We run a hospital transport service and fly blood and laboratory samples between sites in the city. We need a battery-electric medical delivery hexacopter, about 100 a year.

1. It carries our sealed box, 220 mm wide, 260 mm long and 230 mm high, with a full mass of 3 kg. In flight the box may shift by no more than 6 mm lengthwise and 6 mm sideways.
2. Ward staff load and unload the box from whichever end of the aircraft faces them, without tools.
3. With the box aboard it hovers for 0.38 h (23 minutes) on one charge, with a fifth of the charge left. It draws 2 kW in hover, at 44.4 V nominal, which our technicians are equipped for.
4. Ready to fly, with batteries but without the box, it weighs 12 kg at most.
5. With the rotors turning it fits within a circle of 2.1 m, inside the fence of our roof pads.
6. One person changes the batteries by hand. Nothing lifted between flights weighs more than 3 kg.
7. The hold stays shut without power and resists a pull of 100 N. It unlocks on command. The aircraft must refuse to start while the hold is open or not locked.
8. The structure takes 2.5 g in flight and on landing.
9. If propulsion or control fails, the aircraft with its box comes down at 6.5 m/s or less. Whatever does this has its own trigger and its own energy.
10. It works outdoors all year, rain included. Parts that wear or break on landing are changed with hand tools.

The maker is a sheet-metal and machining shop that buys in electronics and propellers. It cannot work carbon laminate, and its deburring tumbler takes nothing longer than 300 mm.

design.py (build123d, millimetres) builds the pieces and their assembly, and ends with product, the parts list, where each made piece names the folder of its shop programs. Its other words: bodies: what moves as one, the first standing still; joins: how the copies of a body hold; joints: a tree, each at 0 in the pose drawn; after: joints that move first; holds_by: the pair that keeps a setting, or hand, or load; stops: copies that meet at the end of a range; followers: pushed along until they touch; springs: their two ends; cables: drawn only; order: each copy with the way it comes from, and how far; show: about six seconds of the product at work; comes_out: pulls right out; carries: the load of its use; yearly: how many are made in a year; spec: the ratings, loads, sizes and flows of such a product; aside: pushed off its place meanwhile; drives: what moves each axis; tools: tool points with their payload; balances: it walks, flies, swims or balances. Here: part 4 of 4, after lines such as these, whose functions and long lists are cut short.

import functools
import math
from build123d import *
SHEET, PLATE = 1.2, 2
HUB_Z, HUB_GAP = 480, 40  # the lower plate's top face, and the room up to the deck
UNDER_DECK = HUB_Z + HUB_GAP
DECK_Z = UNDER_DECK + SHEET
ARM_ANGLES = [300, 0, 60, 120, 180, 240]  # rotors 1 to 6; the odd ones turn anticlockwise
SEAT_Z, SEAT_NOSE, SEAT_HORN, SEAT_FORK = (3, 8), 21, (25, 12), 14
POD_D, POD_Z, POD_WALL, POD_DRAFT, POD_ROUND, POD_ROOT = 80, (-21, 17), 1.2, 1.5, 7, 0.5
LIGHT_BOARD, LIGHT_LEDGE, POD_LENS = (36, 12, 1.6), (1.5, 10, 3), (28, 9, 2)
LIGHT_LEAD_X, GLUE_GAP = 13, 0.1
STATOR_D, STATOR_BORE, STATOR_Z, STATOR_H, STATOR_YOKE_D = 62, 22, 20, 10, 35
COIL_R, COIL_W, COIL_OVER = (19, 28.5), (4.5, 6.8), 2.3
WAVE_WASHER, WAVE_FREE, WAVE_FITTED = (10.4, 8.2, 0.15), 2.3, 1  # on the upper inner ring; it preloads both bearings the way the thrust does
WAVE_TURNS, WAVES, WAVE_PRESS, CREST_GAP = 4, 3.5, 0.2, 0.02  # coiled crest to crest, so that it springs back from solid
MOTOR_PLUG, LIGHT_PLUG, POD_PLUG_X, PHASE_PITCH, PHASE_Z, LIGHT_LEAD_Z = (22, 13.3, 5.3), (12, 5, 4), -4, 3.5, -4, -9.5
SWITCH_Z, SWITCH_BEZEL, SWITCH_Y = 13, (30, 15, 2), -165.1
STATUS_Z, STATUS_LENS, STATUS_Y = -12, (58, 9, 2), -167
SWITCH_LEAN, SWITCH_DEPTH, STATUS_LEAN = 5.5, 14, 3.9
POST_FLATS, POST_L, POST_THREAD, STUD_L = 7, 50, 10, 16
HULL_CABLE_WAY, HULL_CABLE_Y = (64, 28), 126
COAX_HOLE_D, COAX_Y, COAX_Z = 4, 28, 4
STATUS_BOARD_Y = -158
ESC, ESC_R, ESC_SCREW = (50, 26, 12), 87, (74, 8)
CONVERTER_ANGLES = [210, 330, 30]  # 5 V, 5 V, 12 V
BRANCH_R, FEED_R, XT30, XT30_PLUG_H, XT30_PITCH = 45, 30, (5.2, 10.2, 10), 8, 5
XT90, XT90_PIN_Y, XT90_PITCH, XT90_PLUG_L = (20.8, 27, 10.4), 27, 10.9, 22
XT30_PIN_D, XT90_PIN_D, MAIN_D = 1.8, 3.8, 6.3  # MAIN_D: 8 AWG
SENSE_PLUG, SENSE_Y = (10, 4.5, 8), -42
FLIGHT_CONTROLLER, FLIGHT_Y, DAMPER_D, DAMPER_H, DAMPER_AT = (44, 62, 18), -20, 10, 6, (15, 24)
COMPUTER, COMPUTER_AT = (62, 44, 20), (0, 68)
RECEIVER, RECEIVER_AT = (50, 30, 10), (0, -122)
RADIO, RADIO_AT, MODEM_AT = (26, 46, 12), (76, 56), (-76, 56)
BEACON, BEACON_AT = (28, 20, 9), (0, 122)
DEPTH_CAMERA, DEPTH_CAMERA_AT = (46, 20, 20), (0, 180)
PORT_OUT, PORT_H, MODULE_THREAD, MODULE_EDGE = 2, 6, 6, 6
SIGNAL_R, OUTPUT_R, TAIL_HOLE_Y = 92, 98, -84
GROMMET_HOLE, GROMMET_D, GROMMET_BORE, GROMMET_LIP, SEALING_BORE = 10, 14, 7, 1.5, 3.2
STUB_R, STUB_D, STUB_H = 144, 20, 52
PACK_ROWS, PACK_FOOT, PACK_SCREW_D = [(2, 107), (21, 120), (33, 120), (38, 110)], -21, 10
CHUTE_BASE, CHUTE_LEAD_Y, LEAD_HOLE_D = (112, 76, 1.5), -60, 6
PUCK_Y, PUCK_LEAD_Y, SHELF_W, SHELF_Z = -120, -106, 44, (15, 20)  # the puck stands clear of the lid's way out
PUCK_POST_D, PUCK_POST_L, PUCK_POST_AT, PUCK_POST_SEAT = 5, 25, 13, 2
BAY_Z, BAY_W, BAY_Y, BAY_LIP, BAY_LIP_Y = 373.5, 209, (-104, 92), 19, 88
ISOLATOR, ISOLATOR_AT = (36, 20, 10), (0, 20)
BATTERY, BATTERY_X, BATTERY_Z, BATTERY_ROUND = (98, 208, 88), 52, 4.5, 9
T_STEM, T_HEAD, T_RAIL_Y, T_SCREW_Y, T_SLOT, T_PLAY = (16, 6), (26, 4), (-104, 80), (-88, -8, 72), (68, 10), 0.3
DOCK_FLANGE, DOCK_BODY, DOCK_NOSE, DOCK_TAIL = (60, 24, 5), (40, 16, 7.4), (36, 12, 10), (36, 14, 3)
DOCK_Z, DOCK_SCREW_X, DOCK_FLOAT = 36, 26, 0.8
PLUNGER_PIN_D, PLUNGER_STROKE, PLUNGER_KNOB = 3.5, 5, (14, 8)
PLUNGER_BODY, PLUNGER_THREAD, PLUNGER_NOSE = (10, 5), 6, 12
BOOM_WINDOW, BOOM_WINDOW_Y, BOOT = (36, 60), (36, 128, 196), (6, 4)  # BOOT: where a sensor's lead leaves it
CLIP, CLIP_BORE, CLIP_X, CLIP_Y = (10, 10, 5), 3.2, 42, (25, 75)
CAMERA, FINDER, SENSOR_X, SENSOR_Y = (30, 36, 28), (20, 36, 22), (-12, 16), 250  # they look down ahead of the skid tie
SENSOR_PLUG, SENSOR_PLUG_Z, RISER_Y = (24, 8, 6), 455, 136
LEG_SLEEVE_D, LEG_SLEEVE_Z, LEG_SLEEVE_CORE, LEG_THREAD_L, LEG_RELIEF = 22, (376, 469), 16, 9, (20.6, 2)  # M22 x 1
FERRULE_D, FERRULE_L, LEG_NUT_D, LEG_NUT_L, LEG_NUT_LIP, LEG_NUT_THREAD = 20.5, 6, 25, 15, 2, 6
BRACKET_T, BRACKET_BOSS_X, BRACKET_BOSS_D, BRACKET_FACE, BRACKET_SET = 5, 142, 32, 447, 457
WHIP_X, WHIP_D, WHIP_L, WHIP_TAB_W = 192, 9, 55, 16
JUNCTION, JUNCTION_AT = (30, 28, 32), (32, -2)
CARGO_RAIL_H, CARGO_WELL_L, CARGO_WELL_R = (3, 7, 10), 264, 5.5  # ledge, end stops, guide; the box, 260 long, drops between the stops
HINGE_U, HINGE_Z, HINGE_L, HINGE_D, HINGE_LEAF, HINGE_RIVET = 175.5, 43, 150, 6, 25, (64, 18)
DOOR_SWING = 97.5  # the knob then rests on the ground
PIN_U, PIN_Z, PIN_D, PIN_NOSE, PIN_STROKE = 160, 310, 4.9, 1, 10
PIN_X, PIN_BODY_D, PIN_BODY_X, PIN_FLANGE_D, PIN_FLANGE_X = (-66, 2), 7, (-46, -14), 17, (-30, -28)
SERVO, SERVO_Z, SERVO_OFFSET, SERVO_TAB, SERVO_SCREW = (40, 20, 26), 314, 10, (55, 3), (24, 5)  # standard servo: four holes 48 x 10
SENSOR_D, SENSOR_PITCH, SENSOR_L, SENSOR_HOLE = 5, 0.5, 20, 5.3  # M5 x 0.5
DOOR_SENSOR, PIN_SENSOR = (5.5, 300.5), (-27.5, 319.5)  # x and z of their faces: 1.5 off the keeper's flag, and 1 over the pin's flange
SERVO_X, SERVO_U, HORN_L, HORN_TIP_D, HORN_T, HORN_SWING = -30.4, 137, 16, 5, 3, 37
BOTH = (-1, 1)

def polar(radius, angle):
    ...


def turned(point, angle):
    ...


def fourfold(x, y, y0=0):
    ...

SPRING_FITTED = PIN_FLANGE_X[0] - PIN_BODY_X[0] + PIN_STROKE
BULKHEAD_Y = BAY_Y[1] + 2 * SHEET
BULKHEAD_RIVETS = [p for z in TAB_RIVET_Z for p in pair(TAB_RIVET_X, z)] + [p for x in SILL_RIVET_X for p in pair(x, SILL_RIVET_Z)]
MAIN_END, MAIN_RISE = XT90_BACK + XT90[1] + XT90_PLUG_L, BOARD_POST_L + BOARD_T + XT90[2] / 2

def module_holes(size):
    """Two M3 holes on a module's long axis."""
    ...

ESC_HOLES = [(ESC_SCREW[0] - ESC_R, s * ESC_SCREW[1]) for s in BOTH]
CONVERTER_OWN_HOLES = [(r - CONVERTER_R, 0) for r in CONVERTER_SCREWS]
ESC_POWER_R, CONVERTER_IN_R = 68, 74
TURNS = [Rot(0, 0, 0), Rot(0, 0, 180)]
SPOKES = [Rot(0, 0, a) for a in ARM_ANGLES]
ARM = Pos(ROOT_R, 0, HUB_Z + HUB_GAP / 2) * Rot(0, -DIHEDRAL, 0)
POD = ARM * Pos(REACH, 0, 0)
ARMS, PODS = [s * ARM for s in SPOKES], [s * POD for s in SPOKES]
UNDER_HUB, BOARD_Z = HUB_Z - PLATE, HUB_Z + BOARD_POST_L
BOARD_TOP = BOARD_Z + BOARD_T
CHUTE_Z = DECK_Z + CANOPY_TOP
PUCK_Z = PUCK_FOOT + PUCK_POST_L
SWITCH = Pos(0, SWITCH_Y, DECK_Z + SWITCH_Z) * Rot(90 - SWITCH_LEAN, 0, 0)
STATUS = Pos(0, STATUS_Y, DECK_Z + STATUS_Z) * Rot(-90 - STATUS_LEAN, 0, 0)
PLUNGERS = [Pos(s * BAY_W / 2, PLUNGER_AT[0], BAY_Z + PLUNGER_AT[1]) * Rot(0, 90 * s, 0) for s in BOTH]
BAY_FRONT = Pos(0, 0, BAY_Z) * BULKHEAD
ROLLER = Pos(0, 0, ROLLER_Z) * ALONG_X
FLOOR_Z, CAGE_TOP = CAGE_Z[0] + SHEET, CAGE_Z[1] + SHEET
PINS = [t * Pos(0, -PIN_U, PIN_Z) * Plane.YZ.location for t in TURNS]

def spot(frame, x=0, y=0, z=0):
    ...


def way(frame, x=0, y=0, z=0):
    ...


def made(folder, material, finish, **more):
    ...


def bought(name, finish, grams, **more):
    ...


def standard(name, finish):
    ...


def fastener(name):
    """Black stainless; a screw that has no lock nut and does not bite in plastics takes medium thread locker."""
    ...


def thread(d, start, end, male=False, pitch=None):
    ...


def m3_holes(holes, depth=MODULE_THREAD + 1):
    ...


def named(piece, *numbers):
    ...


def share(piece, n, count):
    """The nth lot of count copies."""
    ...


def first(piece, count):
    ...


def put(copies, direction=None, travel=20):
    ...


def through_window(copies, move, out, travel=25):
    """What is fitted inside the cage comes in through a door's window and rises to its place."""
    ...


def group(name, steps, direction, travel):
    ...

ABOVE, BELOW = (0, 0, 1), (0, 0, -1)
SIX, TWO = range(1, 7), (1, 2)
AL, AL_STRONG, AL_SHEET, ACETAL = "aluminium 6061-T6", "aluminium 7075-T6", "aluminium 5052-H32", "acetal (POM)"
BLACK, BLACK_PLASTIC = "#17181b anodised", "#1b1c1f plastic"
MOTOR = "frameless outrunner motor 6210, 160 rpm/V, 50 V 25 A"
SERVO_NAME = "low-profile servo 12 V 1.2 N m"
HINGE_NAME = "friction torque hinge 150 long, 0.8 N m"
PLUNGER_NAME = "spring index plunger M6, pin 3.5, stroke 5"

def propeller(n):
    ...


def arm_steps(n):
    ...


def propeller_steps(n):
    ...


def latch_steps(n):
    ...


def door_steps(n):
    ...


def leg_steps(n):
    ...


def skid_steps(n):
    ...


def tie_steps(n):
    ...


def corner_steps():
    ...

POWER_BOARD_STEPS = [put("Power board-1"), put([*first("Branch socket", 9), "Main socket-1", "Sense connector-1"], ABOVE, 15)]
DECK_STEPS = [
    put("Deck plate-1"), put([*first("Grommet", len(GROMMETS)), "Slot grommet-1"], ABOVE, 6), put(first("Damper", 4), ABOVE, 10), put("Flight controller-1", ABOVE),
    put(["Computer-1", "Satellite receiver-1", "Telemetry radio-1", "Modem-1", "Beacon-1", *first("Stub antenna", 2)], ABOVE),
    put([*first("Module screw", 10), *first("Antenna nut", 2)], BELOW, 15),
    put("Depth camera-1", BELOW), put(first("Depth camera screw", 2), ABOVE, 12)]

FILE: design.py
BULKHEAD_STEPS = [put("Bay bulkhead-1"), put(first("Socket nut", 4), (0, -1, 0), 10), put("Data isolator-1", (0, 1, 0)), put(first("Isolator screw", 2), (0, -1, 0), 10)]
BAY_STEPS = [
    put("Battery bay-1"), *(put(f"Plunger nut-{n}", way(p, z=1), 10) for n, p in zip(TWO, PLUNGERS)),
    put(first("Lip strip", 2), (0, -1, 0), 200),
    *group("bulkhead", BULKHEAD_STEPS, (0, 1, 0), 20), put(first("Bulkhead rivet", len(BULKHEAD_RIVETS)), (0, 1, 0), 10),
    put("Camera boom-1", BELOW), put(first("Boom rivet", 4), ABOVE, 10), put(first("Cable clip", len(CLIP_Y)), BELOW, 10),
    put(["Landing camera-1", "Range finder-1"], BELOW), put(first("Sensor screw", 4), ABOVE, 12),
    put(first("Battery rail", 2), ABOVE, 110), put(first("Rail screw", 6), BELOW, 15),
    put(share("Post", 2, 4), BELOW), put(first("Post screw", 4), ABOVE, 110),
    *(put([f"Plunger body-{n}", f"Plunger knob-{n}"], way(p, z=1), 15) for n, p in zip(TWO, PLUNGERS))]
ROLLER_STEPS = [put("Roller fork-1"), *group("roller", [put("Roller axle-1"), put("Pressure roller-1", (1, 0, 0), 25)], BELOW, 35),
                put("Roller screw-1", (1, 0, 0), 45), put("Roller nut-1", (-1, 0, 0), 10)]
BRIDGE_STEPS = [put("Cage bridge-1"), *group("fork", ROLLER_STEPS, BELOW, 20), put(first("Fork screw", 4), ABOVE, 15),
                put("Junction box-1", ABOVE), put(first("Junction screw", 2), BELOW, 10)]
CAGE_STEPS = [
    put("Cage floor-1"), put(first("Cargo rail", 2), ABOVE), put(named("Rail screw", 7, 8, 9, 10), BELOW, 15),
    put("Cage side-1", (-1, 0, 0), 30), put("Cage side-2", (1, 0, 0), 30), put(first("Floor rivet", 6), BELOW, 10),
    *group("bridge", BRIDGE_STEPS, ABOVE, 55), put(named("Top rivet", *range(9, 15)), ABOVE, 10),
    *(step for n in TWO for step in latch_steps(n)), *(step for n in TWO for step in door_steps(n))]
CANOPY_STEPS = [put("Canopy-1"), put("Sealing grommet-1", ABOVE, 8), put("Arming switch-1", way(SWITCH, z=1)), put("Status lens-1", way(STATUS, z=-1), 10)]
TUB_STEPS = [put("Parachute tub-1"), put("Sealing grommet-2", ABOVE, 60), put(first("Antenna post", 4), ABOVE), put("Puck antenna-1", ABOVE), put(first("Puck screw", 4), BELOW, 40)]


def lead(d, finish, *corners, frame=Location()):
    """A cable through these corners, each bent at a little over three diameters."""
    points = [Vector(spot(frame, *c)) for c in corners]
    runs = [(b - a).normalized() for a, b in zip(points, points[1:])]
    through = [(points[0], runs[0])]
    for corner, before, after in zip(points[1:], runs, runs[1:]):
        reach = max(3.2 * d * math.tan(math.radians(before.get_angle(after)) / 2), d)
        through += [(corner - before * reach, before), (corner + after * reach, after)]
    through.append((points[-1], runs[-1]))
    return {"d": d, "finish": finish, "through": [["frame", [round(v, 2) for v in p], [round(v, 4) for v in t]] for p, t in through]}


RED, DARK, GREY = "red rubber", "black rubber", "grey rubber"
PHASE_D, FEED_D, TRUNK_D, SIGNAL_D, THIN_D = 2.4, 2.8, 3, 2, 1.6  # 16 and 14 AWG; multicore signal leads
ESC_PORT_Z, PLUG_TOP = HUB_Z + ESC[2] + PORT_OUT, BOARD_TOP + XT30[2] + XT30_PLUG_H
ARCH_Z, DUCT_Z = UNDER_DECK - 4.5, UNDER_DECK - 8
PORT_Z = DECK_Z + DAMPER_H + FLIGHT_CONTROLLER[2] / 2
FLIGHT_X, FLIGHT_REAR, FLIGHT_FRONT = FLIGHT_CONTROLLER[0] / 2 + PORT_OUT, *(FLIGHT_Y + s * (FLIGHT_CONTROLLER[1] / 2 + PORT_OUT) for s in BOTH)
COMPUTER_REAR, COMPUTER_FRONT = (COMPUTER_AT[1] + s * (COMPUTER[1] / 2 + PORT_OUT) for s in BOTH)
COMPUTER_Z, RADIO_Z, RECEIVER_Z = (DECK_Z + size[2] / 2 for size in (COMPUTER, RADIO, RECEIVER))
RADIO_REAR = RADIO_AT[1] - RADIO[1] / 2 - PORT_OUT
DOCK_END, DOCK_AT = BULKHEAD_Y + SHEET + DOCK_FLANGE[2] + DOCK_TAIL[2], BAY_Z + DOCK_Z
MAIN_Z = HUB_Z + MAIN_RISE
SERVO_TOP = SERVO_Z + SERVO[2]


def arm_cables(spoke, angle):
    """Three phases and the light's lead through the tube to their plugs in the pod; supply and signal to the speed controller."""
    start, z = ESC_R + ESC[0] / 2 + PORT_OUT, HUB_Z + ESC[2] / 2
    board, cables = POD_Z[0] + POD_WALL + LIGHT_LEDGE[2] + LIGHT_BOARD[2], []
    for d, colour, plug, port, y, low, end in (*((PHASE_D, DARK, MOTOR_PLUG, y, y, PHASE_Z, (SEAT_HORN[0], STATOR_Z - COIL_OVER)) for y in (-PHASE_PITCH, 0, PHASE_PITCH)),
                                               (THIN_D, GREY, LIGHT_PLUG, 2 * PHASE_PITCH, 0, LIGHT_LEAD_Z, (LIGHT_LEAD_X, board))):
        near, far = (spot(POD, POD_PLUG_X + s * plug[0] / 2, y, low) for s in BOTH)
        cables.append(lead(d, colour, (start, port, z), (start + 12, port, z), spot(ARM, -16, y, max(low, -7.5)), near, frame=spoke))
        cables.append(lead(d, colour, far, spot(POD, end[0], y, low), spot(POD, end[0], y, end[1]), frame=spoke))
    for y, colour in ((-XT30_PITCH / 2, DARK), (XT30_PITCH / 2, RED)):
        cables.append(lead(FEED_D, colour, (BRANCH_R, y, PLUG_TOP), (BRANCH_R, y, ARCH_Z), (ESC_POWER_R, y, ARCH_Z), (ESC_POWER_R, y, ESC_PORT_Z), frame=spoke))
    x, y = polar(SIGNAL_R, angle)
    s, rise = math.copysign(1, x), [(x, y, ESC_PORT_Z), (x, y, PORT_Z)]
    port = 3 if y > 1 else -43 if y < -1 else -8
    run = [(s * 39, y / 2 + port / 2 + math.copysign(12, y), PORT_Z), (s * 39, port, PORT_Z)] if abs(y) > 1 else [(s * 60, port, PORT_Z)]
    return [*cables, lead(SIGNAL_D, GREY, *rise, *run, (s * FLIGHT_X, port, PORT_Z))]


def supply_cables():
    cables, (_, data_y, data_z) = [], spot(BAY_FRONT, *ISOLATOR_AT, SHEET + ISOLATOR[2] / 2)
    for s, colour in zip(BOTH, (DARK, RED)):
        x, dock, low = s * XT90_PITCH / 2, s * (BATTERY_X + 12), MAIN_Z - 42
        cables.append(lead(MAIN_D, colour, (x, MAIN_END, MAIN_Z), (x, HULL_CABLE_Y, MAIN_Z), (x, HULL_CABLE_Y, low), (dock, HULL_CABLE_Y, low), (dock, HULL_CABLE_Y, DOCK_AT), (dock, DOCK_END, DOCK_AT)))
        cables.append(lead(SIGNAL_D, GREY, (s * BATTERY_X, DOCK_END, DOCK_AT), (s * BATTERY_X, 112, DOCK_AT), (s * BATTERY_X, 112, data_z), (s * 34, data_y, data_z),
                           (s * (ISOLATOR[0] / 2 + PORT_OUT), data_y, data_z)))
    cables.append(lead(SIGNAL_D, GREY, (0, data_y, data_z + ISOLATOR[1] / 2 + PORT_OUT), (0, data_y, DOCK_AT + 4), (-24, 116, DOCK_AT + 16), (-24, 116, DUCT_Z),
                       (-15, 84, DUCT_Z), (-15, 25, DUCT_Z), (-15, 25, PORT_Z), (-15, FLIGHT_FRONT, PORT_Z)))
    link = BATTERY_X - 12
    cables.append(lead(MAIN_D, RED, (-link, DOCK_END, DOCK_AT), (-link, HULL_CABLE_Y - 2, DOCK_AT), (link, HULL_CABLE_Y - 2, DOCK_AT), (link, DOCK_END, DOCK_AT)))
    for angle in CONVERTER_ANGLES:
        for y, colour in ((-XT30_PITCH / 2, DARK), (XT30_PITCH / 2, RED)):
            cables.append(lead(THIN_D, colour, (FEED_R, y, PLUG_TOP), (FEED_R, y, DUCT_Z), (CONVERTER_IN_R, y, DUCT_Z), (CONVERTER_IN_R, y, ESC_PORT_Z), frame=Rot(0, 0, angle)))
    for angle in CONVERTER_ANGLES[:2]:
        x, y = polar(OUTPUT_R, angle)
        s = math.copysign(1, x)
        cables.append(lead(PHASE_D, RED, (x, y, ESC_PORT_Z), (x, y, PORT_Z), (s * 50, -34, PORT_Z), (s * FLIGHT_X, -34, PORT_Z)))
    x, y = polar(OUTPUT_R, CONVERTER_ANGLES[2])
    cables.append(lead(PHASE_D, RED, (x, y, ESC_PORT_Z), (x, y, DUCT_Z), (19, 31, DUCT_Z), (19, 31, COMPUTER_Z + 2), (19, COMPUTER_REAR, COMPUTER_Z + 2)))
    x, y = turned((OUTPUT_R, -3), CONVERTER_ANGLES[2])
    cables.append(lead(SIGNAL_D, RED, (x, y, ESC_PORT_Z), (x, y, DUCT_Z - 2), (68, FLIGHT_Y, DUCT_Z - 2), (68, FLIGHT_Y, PORT_Z), (FLIGHT_X, FLIGHT_Y, PORT_Z)))
    return cables


def avionics_cables():
    rear, pack = DECK_Z + SWITCH_Z, CHUTE_Z + PACK_FOOT
    cables = [
        lead(SIGNAL_D, GREY, (0, SENSE_Y, BOARD_TOP + SENSE_PLUG[2]), (0, SENSE_Y, DUCT_Z), (0, TAIL_HOLE_Y + 1.5, DUCT_Z), (0, TAIL_HOLE_Y + 1.5, PORT_Z - 2), (0, FLIGHT_REAR, PORT_Z - 2)),
        lead(THIN_D, GREY, (LIGHT_LEAD_X, STATUS_BOARD_Y + LIGHT_BOARD[2], DECK_Z + STATUS_Z), (LIGHT_LEAD_X, -140, DECK_Z + STATUS_Z), (0, -110, DECK_Z + STATUS_Z), (0, TAIL_HOLE_Y - 1.5, DECK_Z + STATUS_Z),
             (0, TAIL_HOLE_Y - 1.5, PORT_Z), (-8, -68, PORT_Z), (-8, FLIGHT_REAR, PORT_Z)),
        lead(THIN_D, GREY, spot(SWITCH, z=-SWITCH_DEPTH), (0, -142, rear), (-14, -110, PORT_Z), (-14, FLIGHT_REAR, PORT_Z)),
        lead(SEALING_BORE, GREY, (0, PUCK_LEAD_Y, PUCK_Z), (0, PUCK_LEAD_Y, PORT_Z + 8), (8, -80, PORT_Z), (8, FLIGHT_REAR, PORT_Z)),
        *(lead(THIN_D, colour, (x, CHUTE_LEAD_Y, pack), (x, CHUTE_LEAD_Y, PORT_Z + 2), (x, FLIGHT_REAR, PORT_Z + 2)) for x, colour in ((-THIN_D / 2, DARK), (THIN_D / 2, RED))),
        *(lead(SIGNAL_D, colour, (x, RECEIVER_AT[1] + RECEIVER[1] / 2 + PORT_OUT, RECEIVER_Z), (x, -92, RECEIVER_Z), (x, -68, PORT_Z), (x, FLIGHT_REAR, PORT_Z))
          for x, colour in ((11.5, GREY), (14, RED))),
        lead(SIGNAL_D, GREY, (0, FLIGHT_FRONT, PORT_Z), (0, 22, PORT_Z), (0, 35, COMPUTER_Z), (0, COMPUTER_REAR, COMPUTER_Z)),
        lead(THIN_D, GREY, (0, BEACON_AT[1] - BEACON[1] / 2 - PORT_OUT, DECK_Z + BEACON[2] / 2), (0, 105, DECK_Z + BEACON[2] / 2), (0, 97, COMPUTER_Z), (0, COMPUTER_FRONT, COMPUTER_Z)),
        lead(SIGNAL_D, DARK, (0, DEPTH_CAMERA_AT[1] - DEPTH_CAMERA[1] / 2 - PORT_OUT, DUCT_Z - 2), (0, 33, DUCT_Z - 2), (0, 33, COMPUTER_Z - 2), (0, COMPUTER_REAR, COMPUTER_Z - 2))]
    for s in BOTH:
        x, y, stud = s * RADIO_AT[0], RADIO_AT[1], DECK_Z - 7
        cables += [
            lead(SIGNAL_D, GREY, (x - s * (RADIO[0] / 2 + PORT_OUT), y + 3, RADIO_Z), (s * 54, y + 3, RADIO_Z), (s * 41, y + 5, COMPUTER_Z), (s * (COMPUTER[0] / 2 + PORT_OUT), y + 5, COMPUTER_Z)),
            lead(THIN_D, DARK, (s * STUB_R, 0, stud), (s * STUB_R, 0, stud - 8), (s * 110, 0, stud - 8), (s * SIGNAL_R, -SIGNAL_D, stud - 8), (s * SIGNAL_R, -SIGNAL_D, RECEIVER_Z + 2), (s * 64, -40, RECEIVER_Z + 2),
                 (s * 64, -80, RECEIVER_Z + 2), (s * 40, RECEIVER_AT[1], RECEIVER_Z), (s * (RECEIVER[0] / 2 + PORT_OUT), RECEIVER_AT[1], RECEIVER_Z)),
            lead(THIN_D, DARK, (s * WHIP_X, 0, UNDER_HUB), (s * WHIP_X, 0, HUB_Z + COAX_Z - 0.7), (s * WHIP_X, COAX_Y, HUB_Z + COAX_Z - 0.7), (s * 100, COAX_Y, HUB_Z + COAX_Z), (s * SIGNAL_R, 17, DUCT_Z - 12),
                 (s * SIGNAL_R, SIGNAL_D, DUCT_Z - 2), (s * SIGNAL_R, SIGNAL_D, RADIO_Z), (x + s * 4, 22, RADIO_Z), (x + s * 4, RADIO_REAR, RADIO_Z))]
    return cables


def latch_cables(frame, side, sockets):
    """From a servo and its two sensors to their sockets in the junction box."""
    (x, y), z, over = JUNCTION_AT, CAGE_TOP + JUNCTION[2] / 2, SERVO_TOP + 8
    starts = [(SIGNAL_D, [(-26, -SERVO_U, SERVO_TOP), (-26, -SERVO_U, over)]),
              (THIN_D, [(PIN_SENSOR[0], -PIN_U, PIN_SENSOR[1] + SENSOR_L), (PIN_SENSOR[0], -PIN_U, over + 3)]),
              (THIN_D, [(DOOR_SENSOR[0] + SENSOR_L, -PIN_U, DOOR_SENSOR[1]), (36, -PIN_U, DOOR_SENSOR[1]), (36, -110, PIN_Z - 3), (36, -104, z)])]
    return [lead(d, DARK, *(spot(frame, *p) for p in start), (x + dx, y + side * 45, z), (x + dx, y + side * (JUNCTION[1] / 2 + PORT_OUT), z))
            for (d, start), dx in zip(starts, sockets)]


def cargo_cables():
    """The cage's one lead goes with those of the landing camera and the range finder up through the hull; each unplugs under it."""
    over, clipped, (low, high) = BAY_Z + 10, BAY_Z - CLIP[2] / 2, (SENSOR_PLUG_Z + s * SENSOR_PLUG[0] / 2 for s in BOTH)
    cables = [*latch_cables(TURNS[0], -1, (-7, 0, 7)), *latch_cables(TURNS[1], 1, (0, 7, -7)),
              lead(TRUNK_D, DARK, (CLIP_X, JUNCTION_AT[1], CAGE_TOP + JUNCTION[2] + PORT_OUT), (CLIP_X, JUNCTION_AT[1], clipped), (CLIP_X, RISER_Y, clipped), (CLIP_X, RISER_Y, over + 10),
                   (26, RISER_Y, over + 40), (26, RISER_Y, DUCT_Z + 3), (12, 90, DUCT_Z + 3), (12, 25, DUCT_Z), (12, 25, PORT_Z), (12, FLIGHT_FRONT, PORT_Z))]
    for x, port, y, end, z in zip(SENSOR_X, (-7, 7), (33, 25), (COMPUTER_REAR, FLIGHT_FRONT), (COMPUTER_Z, PORT_Z)):
        cables.append(lead(SIGNAL_D, DARK, (x, SENSOR_Y, BAY_Z - SHEET + BOOT[1]), (x, SENSOR_Y, over), (x, RISER_Y, over), (x, RISER_Y, low)))
        cables.append(lead(SIGNAL_D, DARK, (x, RISER_Y, high), (x, RISER_Y, DUCT_Z), (port, 90, DUCT_Z), (port, y, DUCT_Z), (port, y, z), (port, end, z)))
    return cables


product = {
    "name": "Medical delivery hexacopter",
    "yearly": 100,
    "balances": True,
    "pieces": {
        "Lower plate": made("lower_plate", AL, BLACK),
        "Deck plate": made("deck_plate", AL_STRONG, BLACK),
        "Arm socket": made("arm_socket", AL, BLACK),
        "Arm tube": made("arm_tube", AL, BLACK),
        "Motor seat": made("motor_seat", AL, BLACK),
        "Pod cover": made("pod_cover", "PA6-GF30", BLACK_PLASTIC),
        "Pod lens": made("pod_lens", "acrylic", "white plastic"),
        "Light board": made("light_board", "FR4", "white plastic"),
        "Motor base": made("motor_base", AL, "aluminium"),
        "Motor bell": made("motor_bell", AL, BLACK),
        "Motor shaft": made("motor_shaft", "stainless steel 420", "stainless steel"),
        "Shaft washer": made("shaft_washer", "brass C360", "brass"),
        "Propeller cap": made("propeller_cap", AL, BLACK),
        "Power board": made("power_board", "FR4", "green plastic"),
        "Board post": made("board_post", ACETAL, "white plastic"),
        "Plug cradle": made("plug_cradle", "PA12", BLACK_PLASTIC),
        "Hub spacer": made("hub_spacer", AL, BLACK),
        "Post": made("post", AL, BLACK),
        "Rear hull": made("rear_hull", "PA12", BLACK_PLASTIC),
        "Front hull": made("front_hull", "PA12", BLACK_PLASTIC),
        "Nose pane": made("nose_pane", "acrylic", "clear"),
        "Canopy gasket": made("canopy_gasket", "foam", "black rubber"),
        "Canopy": made("canopy", "ASA", "#f4501e plastic"),
        "Status lens": made("status_lens", "acrylic", "white plastic"),
        "Parachute tub": made("parachute_tub", "PA12", BLACK_PLASTIC),
        "Parachute lid": made("parachute_lid", "PA12", BLACK_PLASTIC),
        "Antenna post": made("antenna_post", AL, BLACK),
        "Battery bay": made("battery_bay", AL_SHEET, BLACK),
        "Bay bulkhead": made("bay_bulkhead", AL_SHEET, BLACK),
        "Lip strip": made("lip_strip", AL, BLACK),
        "Battery rail": made("battery_rail", ACETAL, BLACK_PLASTIC),
        "Camera boom": made("camera_boom", AL_SHEET, BLACK),
        "Leg bracket": made("leg_bracket", AL, BLACK),
        "Leg sleeve": made("leg_sleeve", AL, BLACK, threads=[thread(LEG_SLEEVE_D, (0, 0, 0), (0, 0, LEG_THREAD_L), True, 1)]),
        "Leg tube": made("leg_tube", AL, BLACK),
        "Leg ferrule": made("leg_ferrule", AL, "aluminium"),
        "Leg nut": made("leg_nut", AL, "#c9a55c anodised", threads=[thread(LEG_SLEEVE_D, (0, 0, LEG_NUT_L), (0, 0, LEG_NUT_L - LEG_NUT_THREAD), pitch=1)]),
        "Skid tee": made("skid_tee", "PA12", BLACK_PLASTIC),
        "Skid tube": made("skid_tube", AL_STRONG, BLACK),
        "Skid tie": made("skid_tie", AL_STRONG, BLACK),
        "Skid corner": made("skid_corner", "PA12", BLACK_PLASTIC),
        "Cage side": made("cage_side", AL_SHEET, BLACK),
        "Cage floor": made("cage_floor", AL_SHEET, BLACK),
        "Cargo rail": made("cargo_rail", ACETAL, BLACK_PLASTIC),
        "Cage header": made("cage_header", AL_SHEET, BLACK),
        "Cage bridge": made("cage_bridge", AL_SHEET, BLACK),
        "Roller fork": made("roller_fork", "PA12", BLACK_PLASTIC),
        "Roller axle": made("roller_axle", AL, BLACK),
        "Cargo door": made("cargo_door", AL, BLACK),
        "Door knob": made("door_knob", AL, BLACK),
        "Door keeper": made("door_keeper", AL, BLACK),
        "Latch pin": made("latch_pin", "stainless steel 303", "stainless steel"),
        "Latch spring": made("latch_spring", "stainless steel 304", "stainless steel"),
        "Pin guide": made("pin_guide", ACETAL, BLACK_PLASTIC),
        "Sensor holder": made("sensor_holder", ACETAL, BLACK_PLASTIC),
        "Stator": bought(MOTOR, "steel", 110, material="electrical steel"),
        "Winding": bought(MOTOR, "copper", 55, material="copper"),
        "Magnet ring": bought(MOTOR, "nickel", 76, material="steel"),
        "Bearing outer ring": standard("BEARING 688", "steel"),
        "Bearing inner ring": standard("BEARING 688", "steel"),

        "Wave washer": bought(f"crest-to-crest wave spring washer for an 8 mm shaft, {WAVE_TURNS} turns, {WAVE_FREE} mm free, 15 N at 1 mm", "steel", 0.15, material="spring steel", flexible=True),
        "Anticlockwise propeller": bought("carbon propeller 23 x 8 inch, CCW", BLACK_PLASTIC, 50, material="carbon fibre"),
        "Clockwise propeller": bought("carbon propeller 23 x 8 inch, CW", BLACK_PLASTIC, 50, material="carbon fibre"),
        "Speed controller": bought("potted speed controller 60 V 40 A with heat sink and 12 V light output", "dark grey paint", 45, threads=m3_holes(ESC_HOLES)),
        "Avionics converter": bought("step-down converter 60 V to 5 V 5 A", "blue paint", 22, threads=m3_holes(CONVERTER_OWN_HOLES)),
        "Radio converter": bought("step-down converter 60 V to 12 V 5 A", "blue paint", 22, threads=m3_holes(CONVERTER_OWN_HOLES)),
        "Branch socket": bought("XT30 board socket 30 A peak", "yellow plastic", 1),
        "Branch plug": bought("XT30 cable plug 30 A peak", "yellow plastic", 1),
        "Main socket": bought("XT90 board socket 120 A peak", "yellow plastic", 8),
        "Main plug": bought("XT90 cable plug 120 A peak", "yellow plastic", 9),
        "Motor plug": bought("MR30 plug and socket, 3 poles, 30 A peak", "yellow plastic", 3),
        "Light plug": bought("in-line plug and socket, 2 poles, 1 A", "white plastic", 0.3),
        "Sensor plug": bought("sealed in-line plug and socket with latch, 6 poles, 1 A", BLACK_PLASTIC, 2),
        "Sense connector": bought("JST GH connector, 4 poles, with its plug", "white plastic", 0.5),
        "Damper": bought("self-adhesive silicone gel damper 10 x 6", "blue rubber", 0.5, material="silicone"),
        "Flight controller": bought("flight controller 5 V 3 W with three inertial units, barometer and a separate servo rail", "grey paint", 60),
        "Computer": bought("companion computer 12 V 10 W with fan", "dark grey paint", 90, threads=m3_holes(module_holes(COMPUTER))),
        "Satellite receiver": bought("dual-antenna RTK receiver 5 V 1 W", "aluminium", 25, threads=m3_holes(module_holes(RECEIVER))),
        "Telemetry radio": bought("telemetry radio 12 V 3 W", "aluminium", 25, threads=m3_holes(module_holes(RADIO))),
        "Modem": bought("cellular modem 12 V 3 W", "aluminium", 25, threads=m3_holes(module_holes(RADIO))),
        "Beacon": bought("remote identification beacon 5 V 0.3 W", "white plastic", 8, threads=m3_holes(module_holes(BEACON))),
        "Data isolator": bought("potted CAN isolator 5 V 0.5 W, two isolated channels", BLACK_PLASTIC, 10, threads=m3_holes(module_holes(ISOLATOR))),
        "Junction box": bought("sealed junction box 12 V 4 A with seven keyed sockets", BLACK_PLASTIC, 20, threads=m3_holes(module_holes(JUNCTION))),
        "Depth camera": bought("stereo depth camera 5 V 2 W", "dark grey paint", 35, threads=m3_holes(module_holes(DEPTH_CAMERA))),
        "Landing camera": bought("landing camera 5 V 1 W", BLACK_PLASTIC, 30, threads=m3_holes(module_holes(CAMERA))),
        "Range finder": bought("laser range finder 5 V 0.5 W", BLACK_PLASTIC, 12, threads=m3_holes(module_holes(FINDER))),
        "Grommet": bought("rubber grommet for a 10 mm hole", "black rubber", 0.4, material="rubber EPDM"),
        "Sealing grommet": bought("membrane grommet for a 10 mm hole, which closes on its leads", "black rubber", 0.5, material="rubber EPDM"),
        "Cable clip": bought("self-adhesive cable clip 10 x 10", BLACK_PLASTIC, 0.3, material="PA6"),
        "Cable grommet": bought("rubber edge grommet strip for a 1.6 mm wall", "black rubber", 2, material="rubber EPDM"),
        "Slot grommet": bought("rubber edge grommet strip for 1.2 mm sheet", "black rubber", 1.2, material="rubber EPDM"),
        "Stub antenna": bought("helical satellite antenna with M6 stud", BLACK_PLASTIC, 18, threads=[thread(6, (0, 0, 0), (0, 0, -7), True)]),
        "Whip antenna": bought("whip antenna with M6 stud", BLACK_PLASTIC, 7, threads=[thread(6, (0, 0, 0), (0, 0, -BRACKET_T), True)]),
        "Puck antenna": bought("satellite antenna with compass 5 V 0.5 W", BLACK_PLASTIC, 60, threads=m3_holes(fourfold(PUCK_POST_AT, PUCK_POST_AT), MODULE_THREAD + 3)),
        "Parachute pack": bought("parachute for 18 kg, 2.1 m across, pressure packed, with gas ejector, trigger and cell", "white fabric", 400),  # sinks at 5.9 m/s with the box only if its drag coefficient is 2.2
        "Arming switch": bought("sealed oval arming switch 5 V 0.1 A", BLACK_PLASTIC, 5),
        "Battery": bought("lithium battery 6S 22.2 V 22 Ah with protection board, precharge, fuse and thermistor", "#25272c plastic", 2500),
        "Battery socket": bought("blind-mating battery connector 120 A with floating contacts and data pins", BLACK_PLASTIC, 18),
        "Plunger body": bought(PLUNGER_NAME, "blackened steel", 4, threads=[thread(6, (0, 0, 0), (0, 0, -PLUNGER_THREAD), True)]),
        "Plunger knob": bought(PLUNGER_NAME, "#d8231b plastic", 3),
        "Hinge cage leaf": bought(HINGE_NAME, BLACK, 20, material="aluminium"),
        "Hinge door leaf": bought(HINGE_NAME, BLACK, 16, material="aluminium"),
        "Servo case": bought(SERVO_NAME, BLACK_PLASTIC, 40),
        "Servo horn": bought(SERVO_NAME, "aluminium", 3),
        **{name: bought("inductive proximity switch M5 x 0.5 for all metals, 12 V, range 3 mm", "stainless steel", 3,
                        threads=[thread(SENSOR_D, (0, 0, 0), (0, 0, SENSOR_L), True, SENSOR_PITCH)]) for name in ("Latch sensor", "Door sensor")},
        "Pressure roller": bought("sponge rubber roller 45 x 20 on an acetal hub", "black rubber", 10, material="foam"),
        "Foot": bought("screw-on rubber buffer 20 x 11 with a moulded-in washer, 55 Shore A", "black rubber", 3.5, material="rubber EPDM"),
        "Gusset rivet": bought("solid flush rivet 3 x 6 with a small 90 degree head", BLACK, 0.12, material="aluminium", set=True),
        "Bay nut": standard("CLINCH M4", "stainless steel"),
        "Socket nut": standard("CLINCH M3", "stainless steel"),
        "Plunger nut": fastener("CLINCH M6"),
        "Antenna nut": standard("ISO4035 M6", "stainless steel"),
        "Sensor nut": standard("ISO4035 M5x0.5", "stainless steel"),
        "Root pinch screw": fastener("ISO4762 M4x20"),
        "Root pinch nut": fastener("ISO10511 M4"),
        "Seat pinch screw": fastener("ISO4762 M3x20"),
        "Roller screw": fastener("ISO4762 M3x40"),
        "Spacer stud": fastener(f"ISO4026 M4x{STUD_L}"),
        "Sleeve set screw": fastener("ISO4026 M4x5"),
        **{name: fastener("ISO4762 M3x16") for name in ("Board screw", "Tee screw")},
        **{name: fastener("ISO10511 M3") for name in ("Seat pinch nut", "Board nut", "Tee nut", "Servo nut", "Corner nut", "Roller nut")},
        **{name: fastener("TAPPING 2.9x9.5") for name in ("Hull screw", "Rail screw", "Guide screw", "Cradle screw", "Fork screw", "Foot screw")},
        **{name: standard(f"RIVET 3x{2 * SHEET}", BLACK) for name in ("Bulkhead rivet", "Boom rivet", "Floor rivet", "Top rivet", "Door rivet")},
        **{name: fastener(f"ISO7380 {size}") for size, names in {
            "M3x6": ["Sensor screw", "Keeper screw", "Pod screw", "Module screw", "Depth camera screw", "Isolator screw", "Junction screw"],
            "M3x8": ["Seat locating screw", "Controller screw"], "M3x10": ["Servo screw", "Socket screw"], "M3x12": ["Propeller screw"],
            "M3x25": ["Corner screw"], "M3x35": ["Puck screw"],
            "M4x8": ["Root locating screw", "Shaft screw", "Deck screw", "Bay screw"], "M4x10": ["Lower screw", "Spacer screw", "Post screw", "Motor screw"],
            "M4x12": ["Canopy screw", "Knob screw"], "M4x14": ["Bracket screw"]}.items() for name in names},
    },
    "bodies": {
        "frame": ["Lower plate-1"],
        **{f"rotor {n}": [*(f"{p}-{n}" for p in ("Motor bell", "Magnet ring", "Motor shaft", "Wave washer", "Shaft washer", "Shaft screw", "Propeller cap")),
                          *share("Bearing inner ring", n, 2), propeller(n), *share("Propeller screw", n, 4)] for n in SIX},
        **{f"door {n}": [*(f"{p}-{n}" for p in ("Cargo door", "Hinge door leaf", "Door knob", "Door keeper", "Knob screw", "Keeper screw")), *share("Door rivet", n, 3)] for n in TWO},
        **{f"{body} {n}": [f"{piece}-{n}"] for n in TWO for body, piece in (("horn", "Servo horn"), ("pin", "Latch pin"), ("battery", "Battery"), ("plunger", "Plunger knob"))},
        "roller": ["Pressure roller-1"],
    },
    "joins": [
        *([f"{a}-{n}", f"{b}-{n}", how] for n in SIX for a, b, how in (
            ("Arm tube", "Arm socket", "clamp"), ("Arm tube", "Motor seat", "clamp"), ("Stator", "Motor base", "glue"), ("Magnet ring", "Motor bell", "glue"),
            ("Motor shaft", "Motor bell", "press"), ("Pod lens", "Pod cover", "glue"), ("Light board", "Pod cover", "glue"))),
        *([copy, f"Motor base-{n}", "press"] for n in SIX for copy in share("Bearing outer ring", n, 2)),
        *([copy, "Lower plate-1", "press"] for copy in first("Bay nut", 8)),  # self-clinching, as the plungers' and the sockets' nuts
        *([copy, "Battery bay-1", "press"] for copy in first("Plunger nut", 2)),
        *([copy, "Battery bay-1", "glue"] for copy in first("Lip strip", 2)),  # keeps it in place until the bay's screws are in
        *([copy, "Bay bulkhead-1", "press"] for copy in first("Socket nut", 4)),
        *([copy, "Power board-1", "solder"] for copy in (*first("Branch socket", 9), "Main socket-1", "Sense connector-1")),
        # the plugs hold by their sprung contacts, and pull out by hand
        *([plug, socket, "press"] for plug, socket in zip((*first("Branch plug", 9), "Main plug-1"), (*first("Branch socket", 9), "Main socket-1"))),
        # medium thread locker, which a tool undoes
        *([f"Shaft screw-{n}", f"Motor shaft-{n}", "glue"] for n in SIX), *([f"Leg nut-{n}", f"Leg sleeve-{n}", "glue"] for n in TWO),
        # clips, dampers and gasket are self-adhesive
        *([copy, "Battery bay-1", "glue"] for copy in first("Cable clip", len(CLIP_Y))),
        *([copy, other, "glue"] for copy in first("Damper", 4) for other in ("Deck plate-1", "Flight controller-1")),
        ["Light board-7", "Rear hull-1", "glue"], ["Canopy gasket-1", "Deck plate-1", "glue"], ["Status lens-1", "Canopy-1", "glue"], ["Arming switch-1", "Canopy-1", "glue"],
        ["Nose pane-1", "Front hull-1", "glue"], ["Parachute tub-1", "Canopy-1", "glue"],  # each on a bead of sealant, against rain
        ["Parachute lid-1", "Parachute tub-1", "snap"],
        *([f"{a}-{n}", f"{b}-{n}", "glue"] for n in TWO for a, b in (("Leg ferrule", "Leg tube"), ("Leg sleeve", "Leg bracket"))),
        *([f"{tube}-{n}", f"Skid tee-{n}", "clamp"] for n in TWO for tube in ("Leg tube", "Skid tube")),
    ],
    "joints": [
        *({"name": f"rotor {n}", "type": "hinge", "on": "frame", "moves": f"rotor {n}", "at": spot(pod, z=STATOR_Z), "axis": way(pod, z=1)} for n, pod in zip(SIX, PODS)),
        *(joint for n, t, plunger in zip(TWO, TURNS, PLUNGERS) for joint in (
            {"name": f"servo {n}", "type": "hinge", "on": "frame", "moves": f"horn {n}", "at": spot(t, SERVO_X, -SERVO_U, SERVO_Z), "axis": BELOW, "range": [0, HORN_SWING]},
            {"name": f"latch {n}", "type": "slide", "on": "frame", "moves": f"pin {n}", "at": spot(t, 0, -PIN_U, PIN_Z), "axis": way(t, x=-1), "range": [0, PIN_STROKE]},
            {"name": f"door {n}", "type": "hinge", "on": "frame", "moves": f"door {n}", "at": spot(t, 0, -HINGE_U, HINGE_Z), "axis": way(t, x=1), "range": [0, DOOR_SWING],
             "after": {f"servo {n}": HORN_SWING}, "holds_by": [f"Hinge cage leaf-{n}", f"Hinge door leaf-{n}"]},
            {"name": f"plunger {n}", "type": "slide", "on": "frame", "moves": f"plunger {n}", "at": spot(plunger), "axis": way(plunger, z=1), "range": [0, PLUNGER_STROKE],
             "holds_by": [f"Plunger body-{n}", f"Plunger knob-{n}"]},  # its own spring returns it
            {"name": f"battery {n}", "type": "slide", "on": "frame", "moves": f"battery {n}", "at": [BOTH[n - 1] * BATTERY_X, 0, BAY_Z + T_STEM[1]], "axis": [0, -1, 0], "range": [0, BATTERY[1]],
             "after": {f"plunger {n}": PLUNGER_STROKE}, "comes_out": True, "holds_by": [f"Plunger knob-{n}", f"Battery-{n}"]})),
        {"name": "roller", "type": "hinge", "on": "frame", "moves": "roller", "at": spot(ROLLER), "axis": way(ROLLER, z=1)},
    ],
    "stops": [stop for n in TWO for stop in (
        {"joint": f"latch {n}", "at": 0, "between": [f"Latch pin-{n}", f"Pin guide-{2 * n}"]},
        {"joint": f"latch {n}", "at": PIN_STROKE, "between": [f"Latch pin-{n}", f"Pin guide-{2 * n - 1}"]},
        {"joint": f"door {n}", "at": 0, "between": [f"Cargo door-{n}", f"Cage header-{n}"]},
        {"joint": f"battery {n}", "at": 0, "between": [f"Battery-{n}", f"Battery socket-{n}"]})],
    "followers": [{"joint": f"latch {n}", "between": [f"Latch pin-{n}", f"Servo horn-{n}", f"Door keeper-{n}"], "toward": -1} for n in TWO],
    "springs": [{"copy": f"Latch spring-{n}", "from": ["frame", spot(pin, z=PIN_FLANGE_X[0] - SPRING_FITTED)], "to": [f"pin {n}", spot(pin, z=PIN_FLANGE_X[0])]} for n, pin in zip(TWO, PINS)],
    # At 16.8 kg with the box, a rotor hovers at 27 N, 3270 rpm and 0.8 N m; at 4400 rpm the six lift 1.8 times the weight
    # Each servo's end points are set so that its horn is just off the pin when shut, and does not stall when open
    "drives": [
        *({"joint": f"rotor {n}", "by": [f"Stator-{n}", f"Magnet ring-{n}"], "rated": 0.9, "peak": 1.5, "speed": 26400, "brake": False} for n in SIX),
        *({"joint": f"servo {n}", "by": [f"Servo case-{n}", f"Servo horn-{n}"], "rated": 0.4, "peak": 1.2, "speed": 300, "brake": False} for n in TWO)],
    "tools": [{"on": "Cage floor-1", "at": [0, 0, FLOOR_Z + SHEET + CARGO_RAIL_H[0]], "payload_kg": 3}],
    "carries": [{"on": first("Cargo rail", 2), "newtons": 30}],
    # Rails
    #   44.4 V: both batteries in series, 45 A in hover and 110 A at peak; 8 AWG to the XT90 plug and on through the shunts
    #     each battery has its own fuse and switches on, with precharge, once it is seated; pulling either one isolates the aircraft
    #   5 V, twice: the avionics converters, 5 A each, on fused feeds; either one carries the flight controller
    #   12 V: the radio converter, 5 A, on a fused feed, to the computer and to the flight controller's servo rail
    # Loads
    #   rotor motors 1 to 6: a 40 A speed controller each, 18 A from its XT30 branch at peak, behind a 30 A fuse, in 14 AWG; 25 A in three 16 AWG phases, through the arm to an MR30 plug; no brake or encoder
    #   pod lights: 12 V 20 mA from each speed controller, through the arm to a plug; status light and latch servos: the servo rail
    #   speed controllers' throttle and telemetry, range finder, current monitor, receiver, puck antenna, parachute trigger: flight controller
    #   batteries' data: each on its own channel of the isolator, as the upper battery stands 22 V above ground; then to the flight controller
    #   servos, latch sensors and door sensors: junction box, and by one lead to the flight controller; it arms only with both doors shut and both pins home
    #   fan, cameras, radio, modem, beacon: computer; stub antennas: receiver; whip antennas: radio and modem
    #   arming switch: flight controller, whose enable line stops all six speed controllers
    "cables": [*(cable for spoke, angle in zip(SPOKES, ARM_ANGLES) for cable in arm_cables(spoke, angle)), *supply_cables(), *avionics_cables(), *cargo_cables()],
    "order": [
        put("Lower plate-1"), put(first("Bay nut", 8), ABOVE, 10),
        put([*first("Arm socket", 6), *first("Speed controller", 6), *first("Avionics converter", 2), "Radio converter-1", *first("Board post", 4)], ABOVE),
        put([*first("Lower screw", 16), *first("Controller screw", 18)], BELOW, 15),
        put(first("Leg bracket", 2), BELOW), put(first("Bracket screw", 8), BELOW),
        *group("power board", POWER_BOARD_STEPS, ABOVE, 20), put(first("Board screw", 4), ABOVE), put(first("Board nut", 4), BELOW, 10),
        *(step for n in SIX for step in arm_steps(n)),
        put(first("Branch plug", 9), ABOVE, 12), put("Main plug-1", (0, 1, 0), 15), put("Plug cradle-1", (0, 1, 0), 65), put(first("Cradle screw", 2), BELOW, 15),
        put(first("Hub spacer", 4), ABOVE), put(first("Spacer screw", 4), BELOW, 15), put(first("Spacer stud", 4), ABOVE, 10),
        *group("deck", DECK_STEPS, ABOVE, 30), put(first("Deck screw", 24), ABOVE, 15), put(first("Post", 4), ABOVE),
        *group("rear hull", [put("Rear hull-1"), put("Light board-7", (0, 1, 0), 10)], BELOW, 50),
        *group("front hull", [put("Front hull-1"), put("Cable grommet-1", BELOW, 6), put("Nose pane-1", (0, 1, 0), 10)], BELOW, 50), put(first("Hull screw", 8), ABOVE, 15),
        *group("bay", BAY_STEPS, BELOW, 30), put(first("Bay screw", 8), BELOW, 110),
        put(first("Battery socket", 2), (0, 1, 0), 35), put(first("Socket screw", 4), (0, 1, 0), 20), put(first("Sensor plug", 2), (0, 1, 0)),
        *group("cage", CAGE_STEPS, BELOW, 20), through_window(share("Post screw", 2, 4), BELOW, (0, 1, 0)),
        *(step for n in TWO for step in leg_steps(n)), put(first("Whip antenna", 2), BELOW, 10),
        *(step for n in TWO for step in skid_steps(n)), *(step for n in TWO for step in tie_steps(n)), *corner_steps(),
        put("Canopy gasket-1", ABOVE, 60), *group("canopy", CANOPY_STEPS, ABOVE, 85),
        *group("parachute tub", TUB_STEPS, ABOVE, 35), put("Parachute pack-1", ABOVE, 55), put(first("Canopy screw", 4), ABOVE, 45), put("Parachute lid-1", ABOVE, 60),
        *(step for n in SIX for step in propeller_steps(n)),
        *({**put(f"Battery-{n}", (0, -1, 0), BATTERY[1] + 10), "aside": {f"Plunger knob-{n}": way(p, z=PLUNGER_STROKE)}} for n, p in zip(TWO, PLUNGERS)),
    ],
    "show": [
        {"move": {"servo 1": HORN_SWING, "servo 2": HORN_SWING}, "seconds": 0.4},
        {"move": {"door 1": DOOR_SWING, "door 2": DOOR_SWING}, "seconds": 1},
        {"move": {"servo 1": 0, "servo 2": 0}, "seconds": 0.4},
        {"move": {"door 1": 0, "door 2": 0}, "seconds": 1},
        {"light": True, "seconds": 0.2},
        {"move": {f"rotor {n}": 2160 if n % 2 else -2160 for n in SIX}, "seconds": 3.5, "steady": True},
    ],
    "spec": {
        "grams": 12000,
        "volts": 44.4, "watts": 2000, "run_hours": 0.38,  # in hover with the box, as built, with a fifth of the charge left
        "loads": [  # 2.5 g in flight and on landing, 3 g under the opening parachute, knocks, a battery pushed home and a pull at a latched door
            {"on": "Motor seat-2", "newtons": 70, "way": ABOVE}, {"on": "Lower plate-1", "newtons": 410, "way": BELOW},
            {"on": "Battery-1", "newtons": 62, "way": BELOW}, {"on": "Cargo rail-1", "newtons": 38, "way": BELOW},
            {"on": "Battery-2", "newtons": 62, "way": [-1, 0, 0]}, {"on": "Battery socket-1", "newtons": 100, "way": [0, 1, 0]},
            {"on": "Parachute pack-1", "newtons": 500, "way": ABOVE}, {"on": "Landing camera-1", "newtons": 50, "way": BELOW},
            {"on": "Puck antenna-1", "newtons": 50, "way": [0, -1, 0]}, {"on": "Door knob-1", "newtons": 100, "way": [0, -1, 0]}],
    },
}
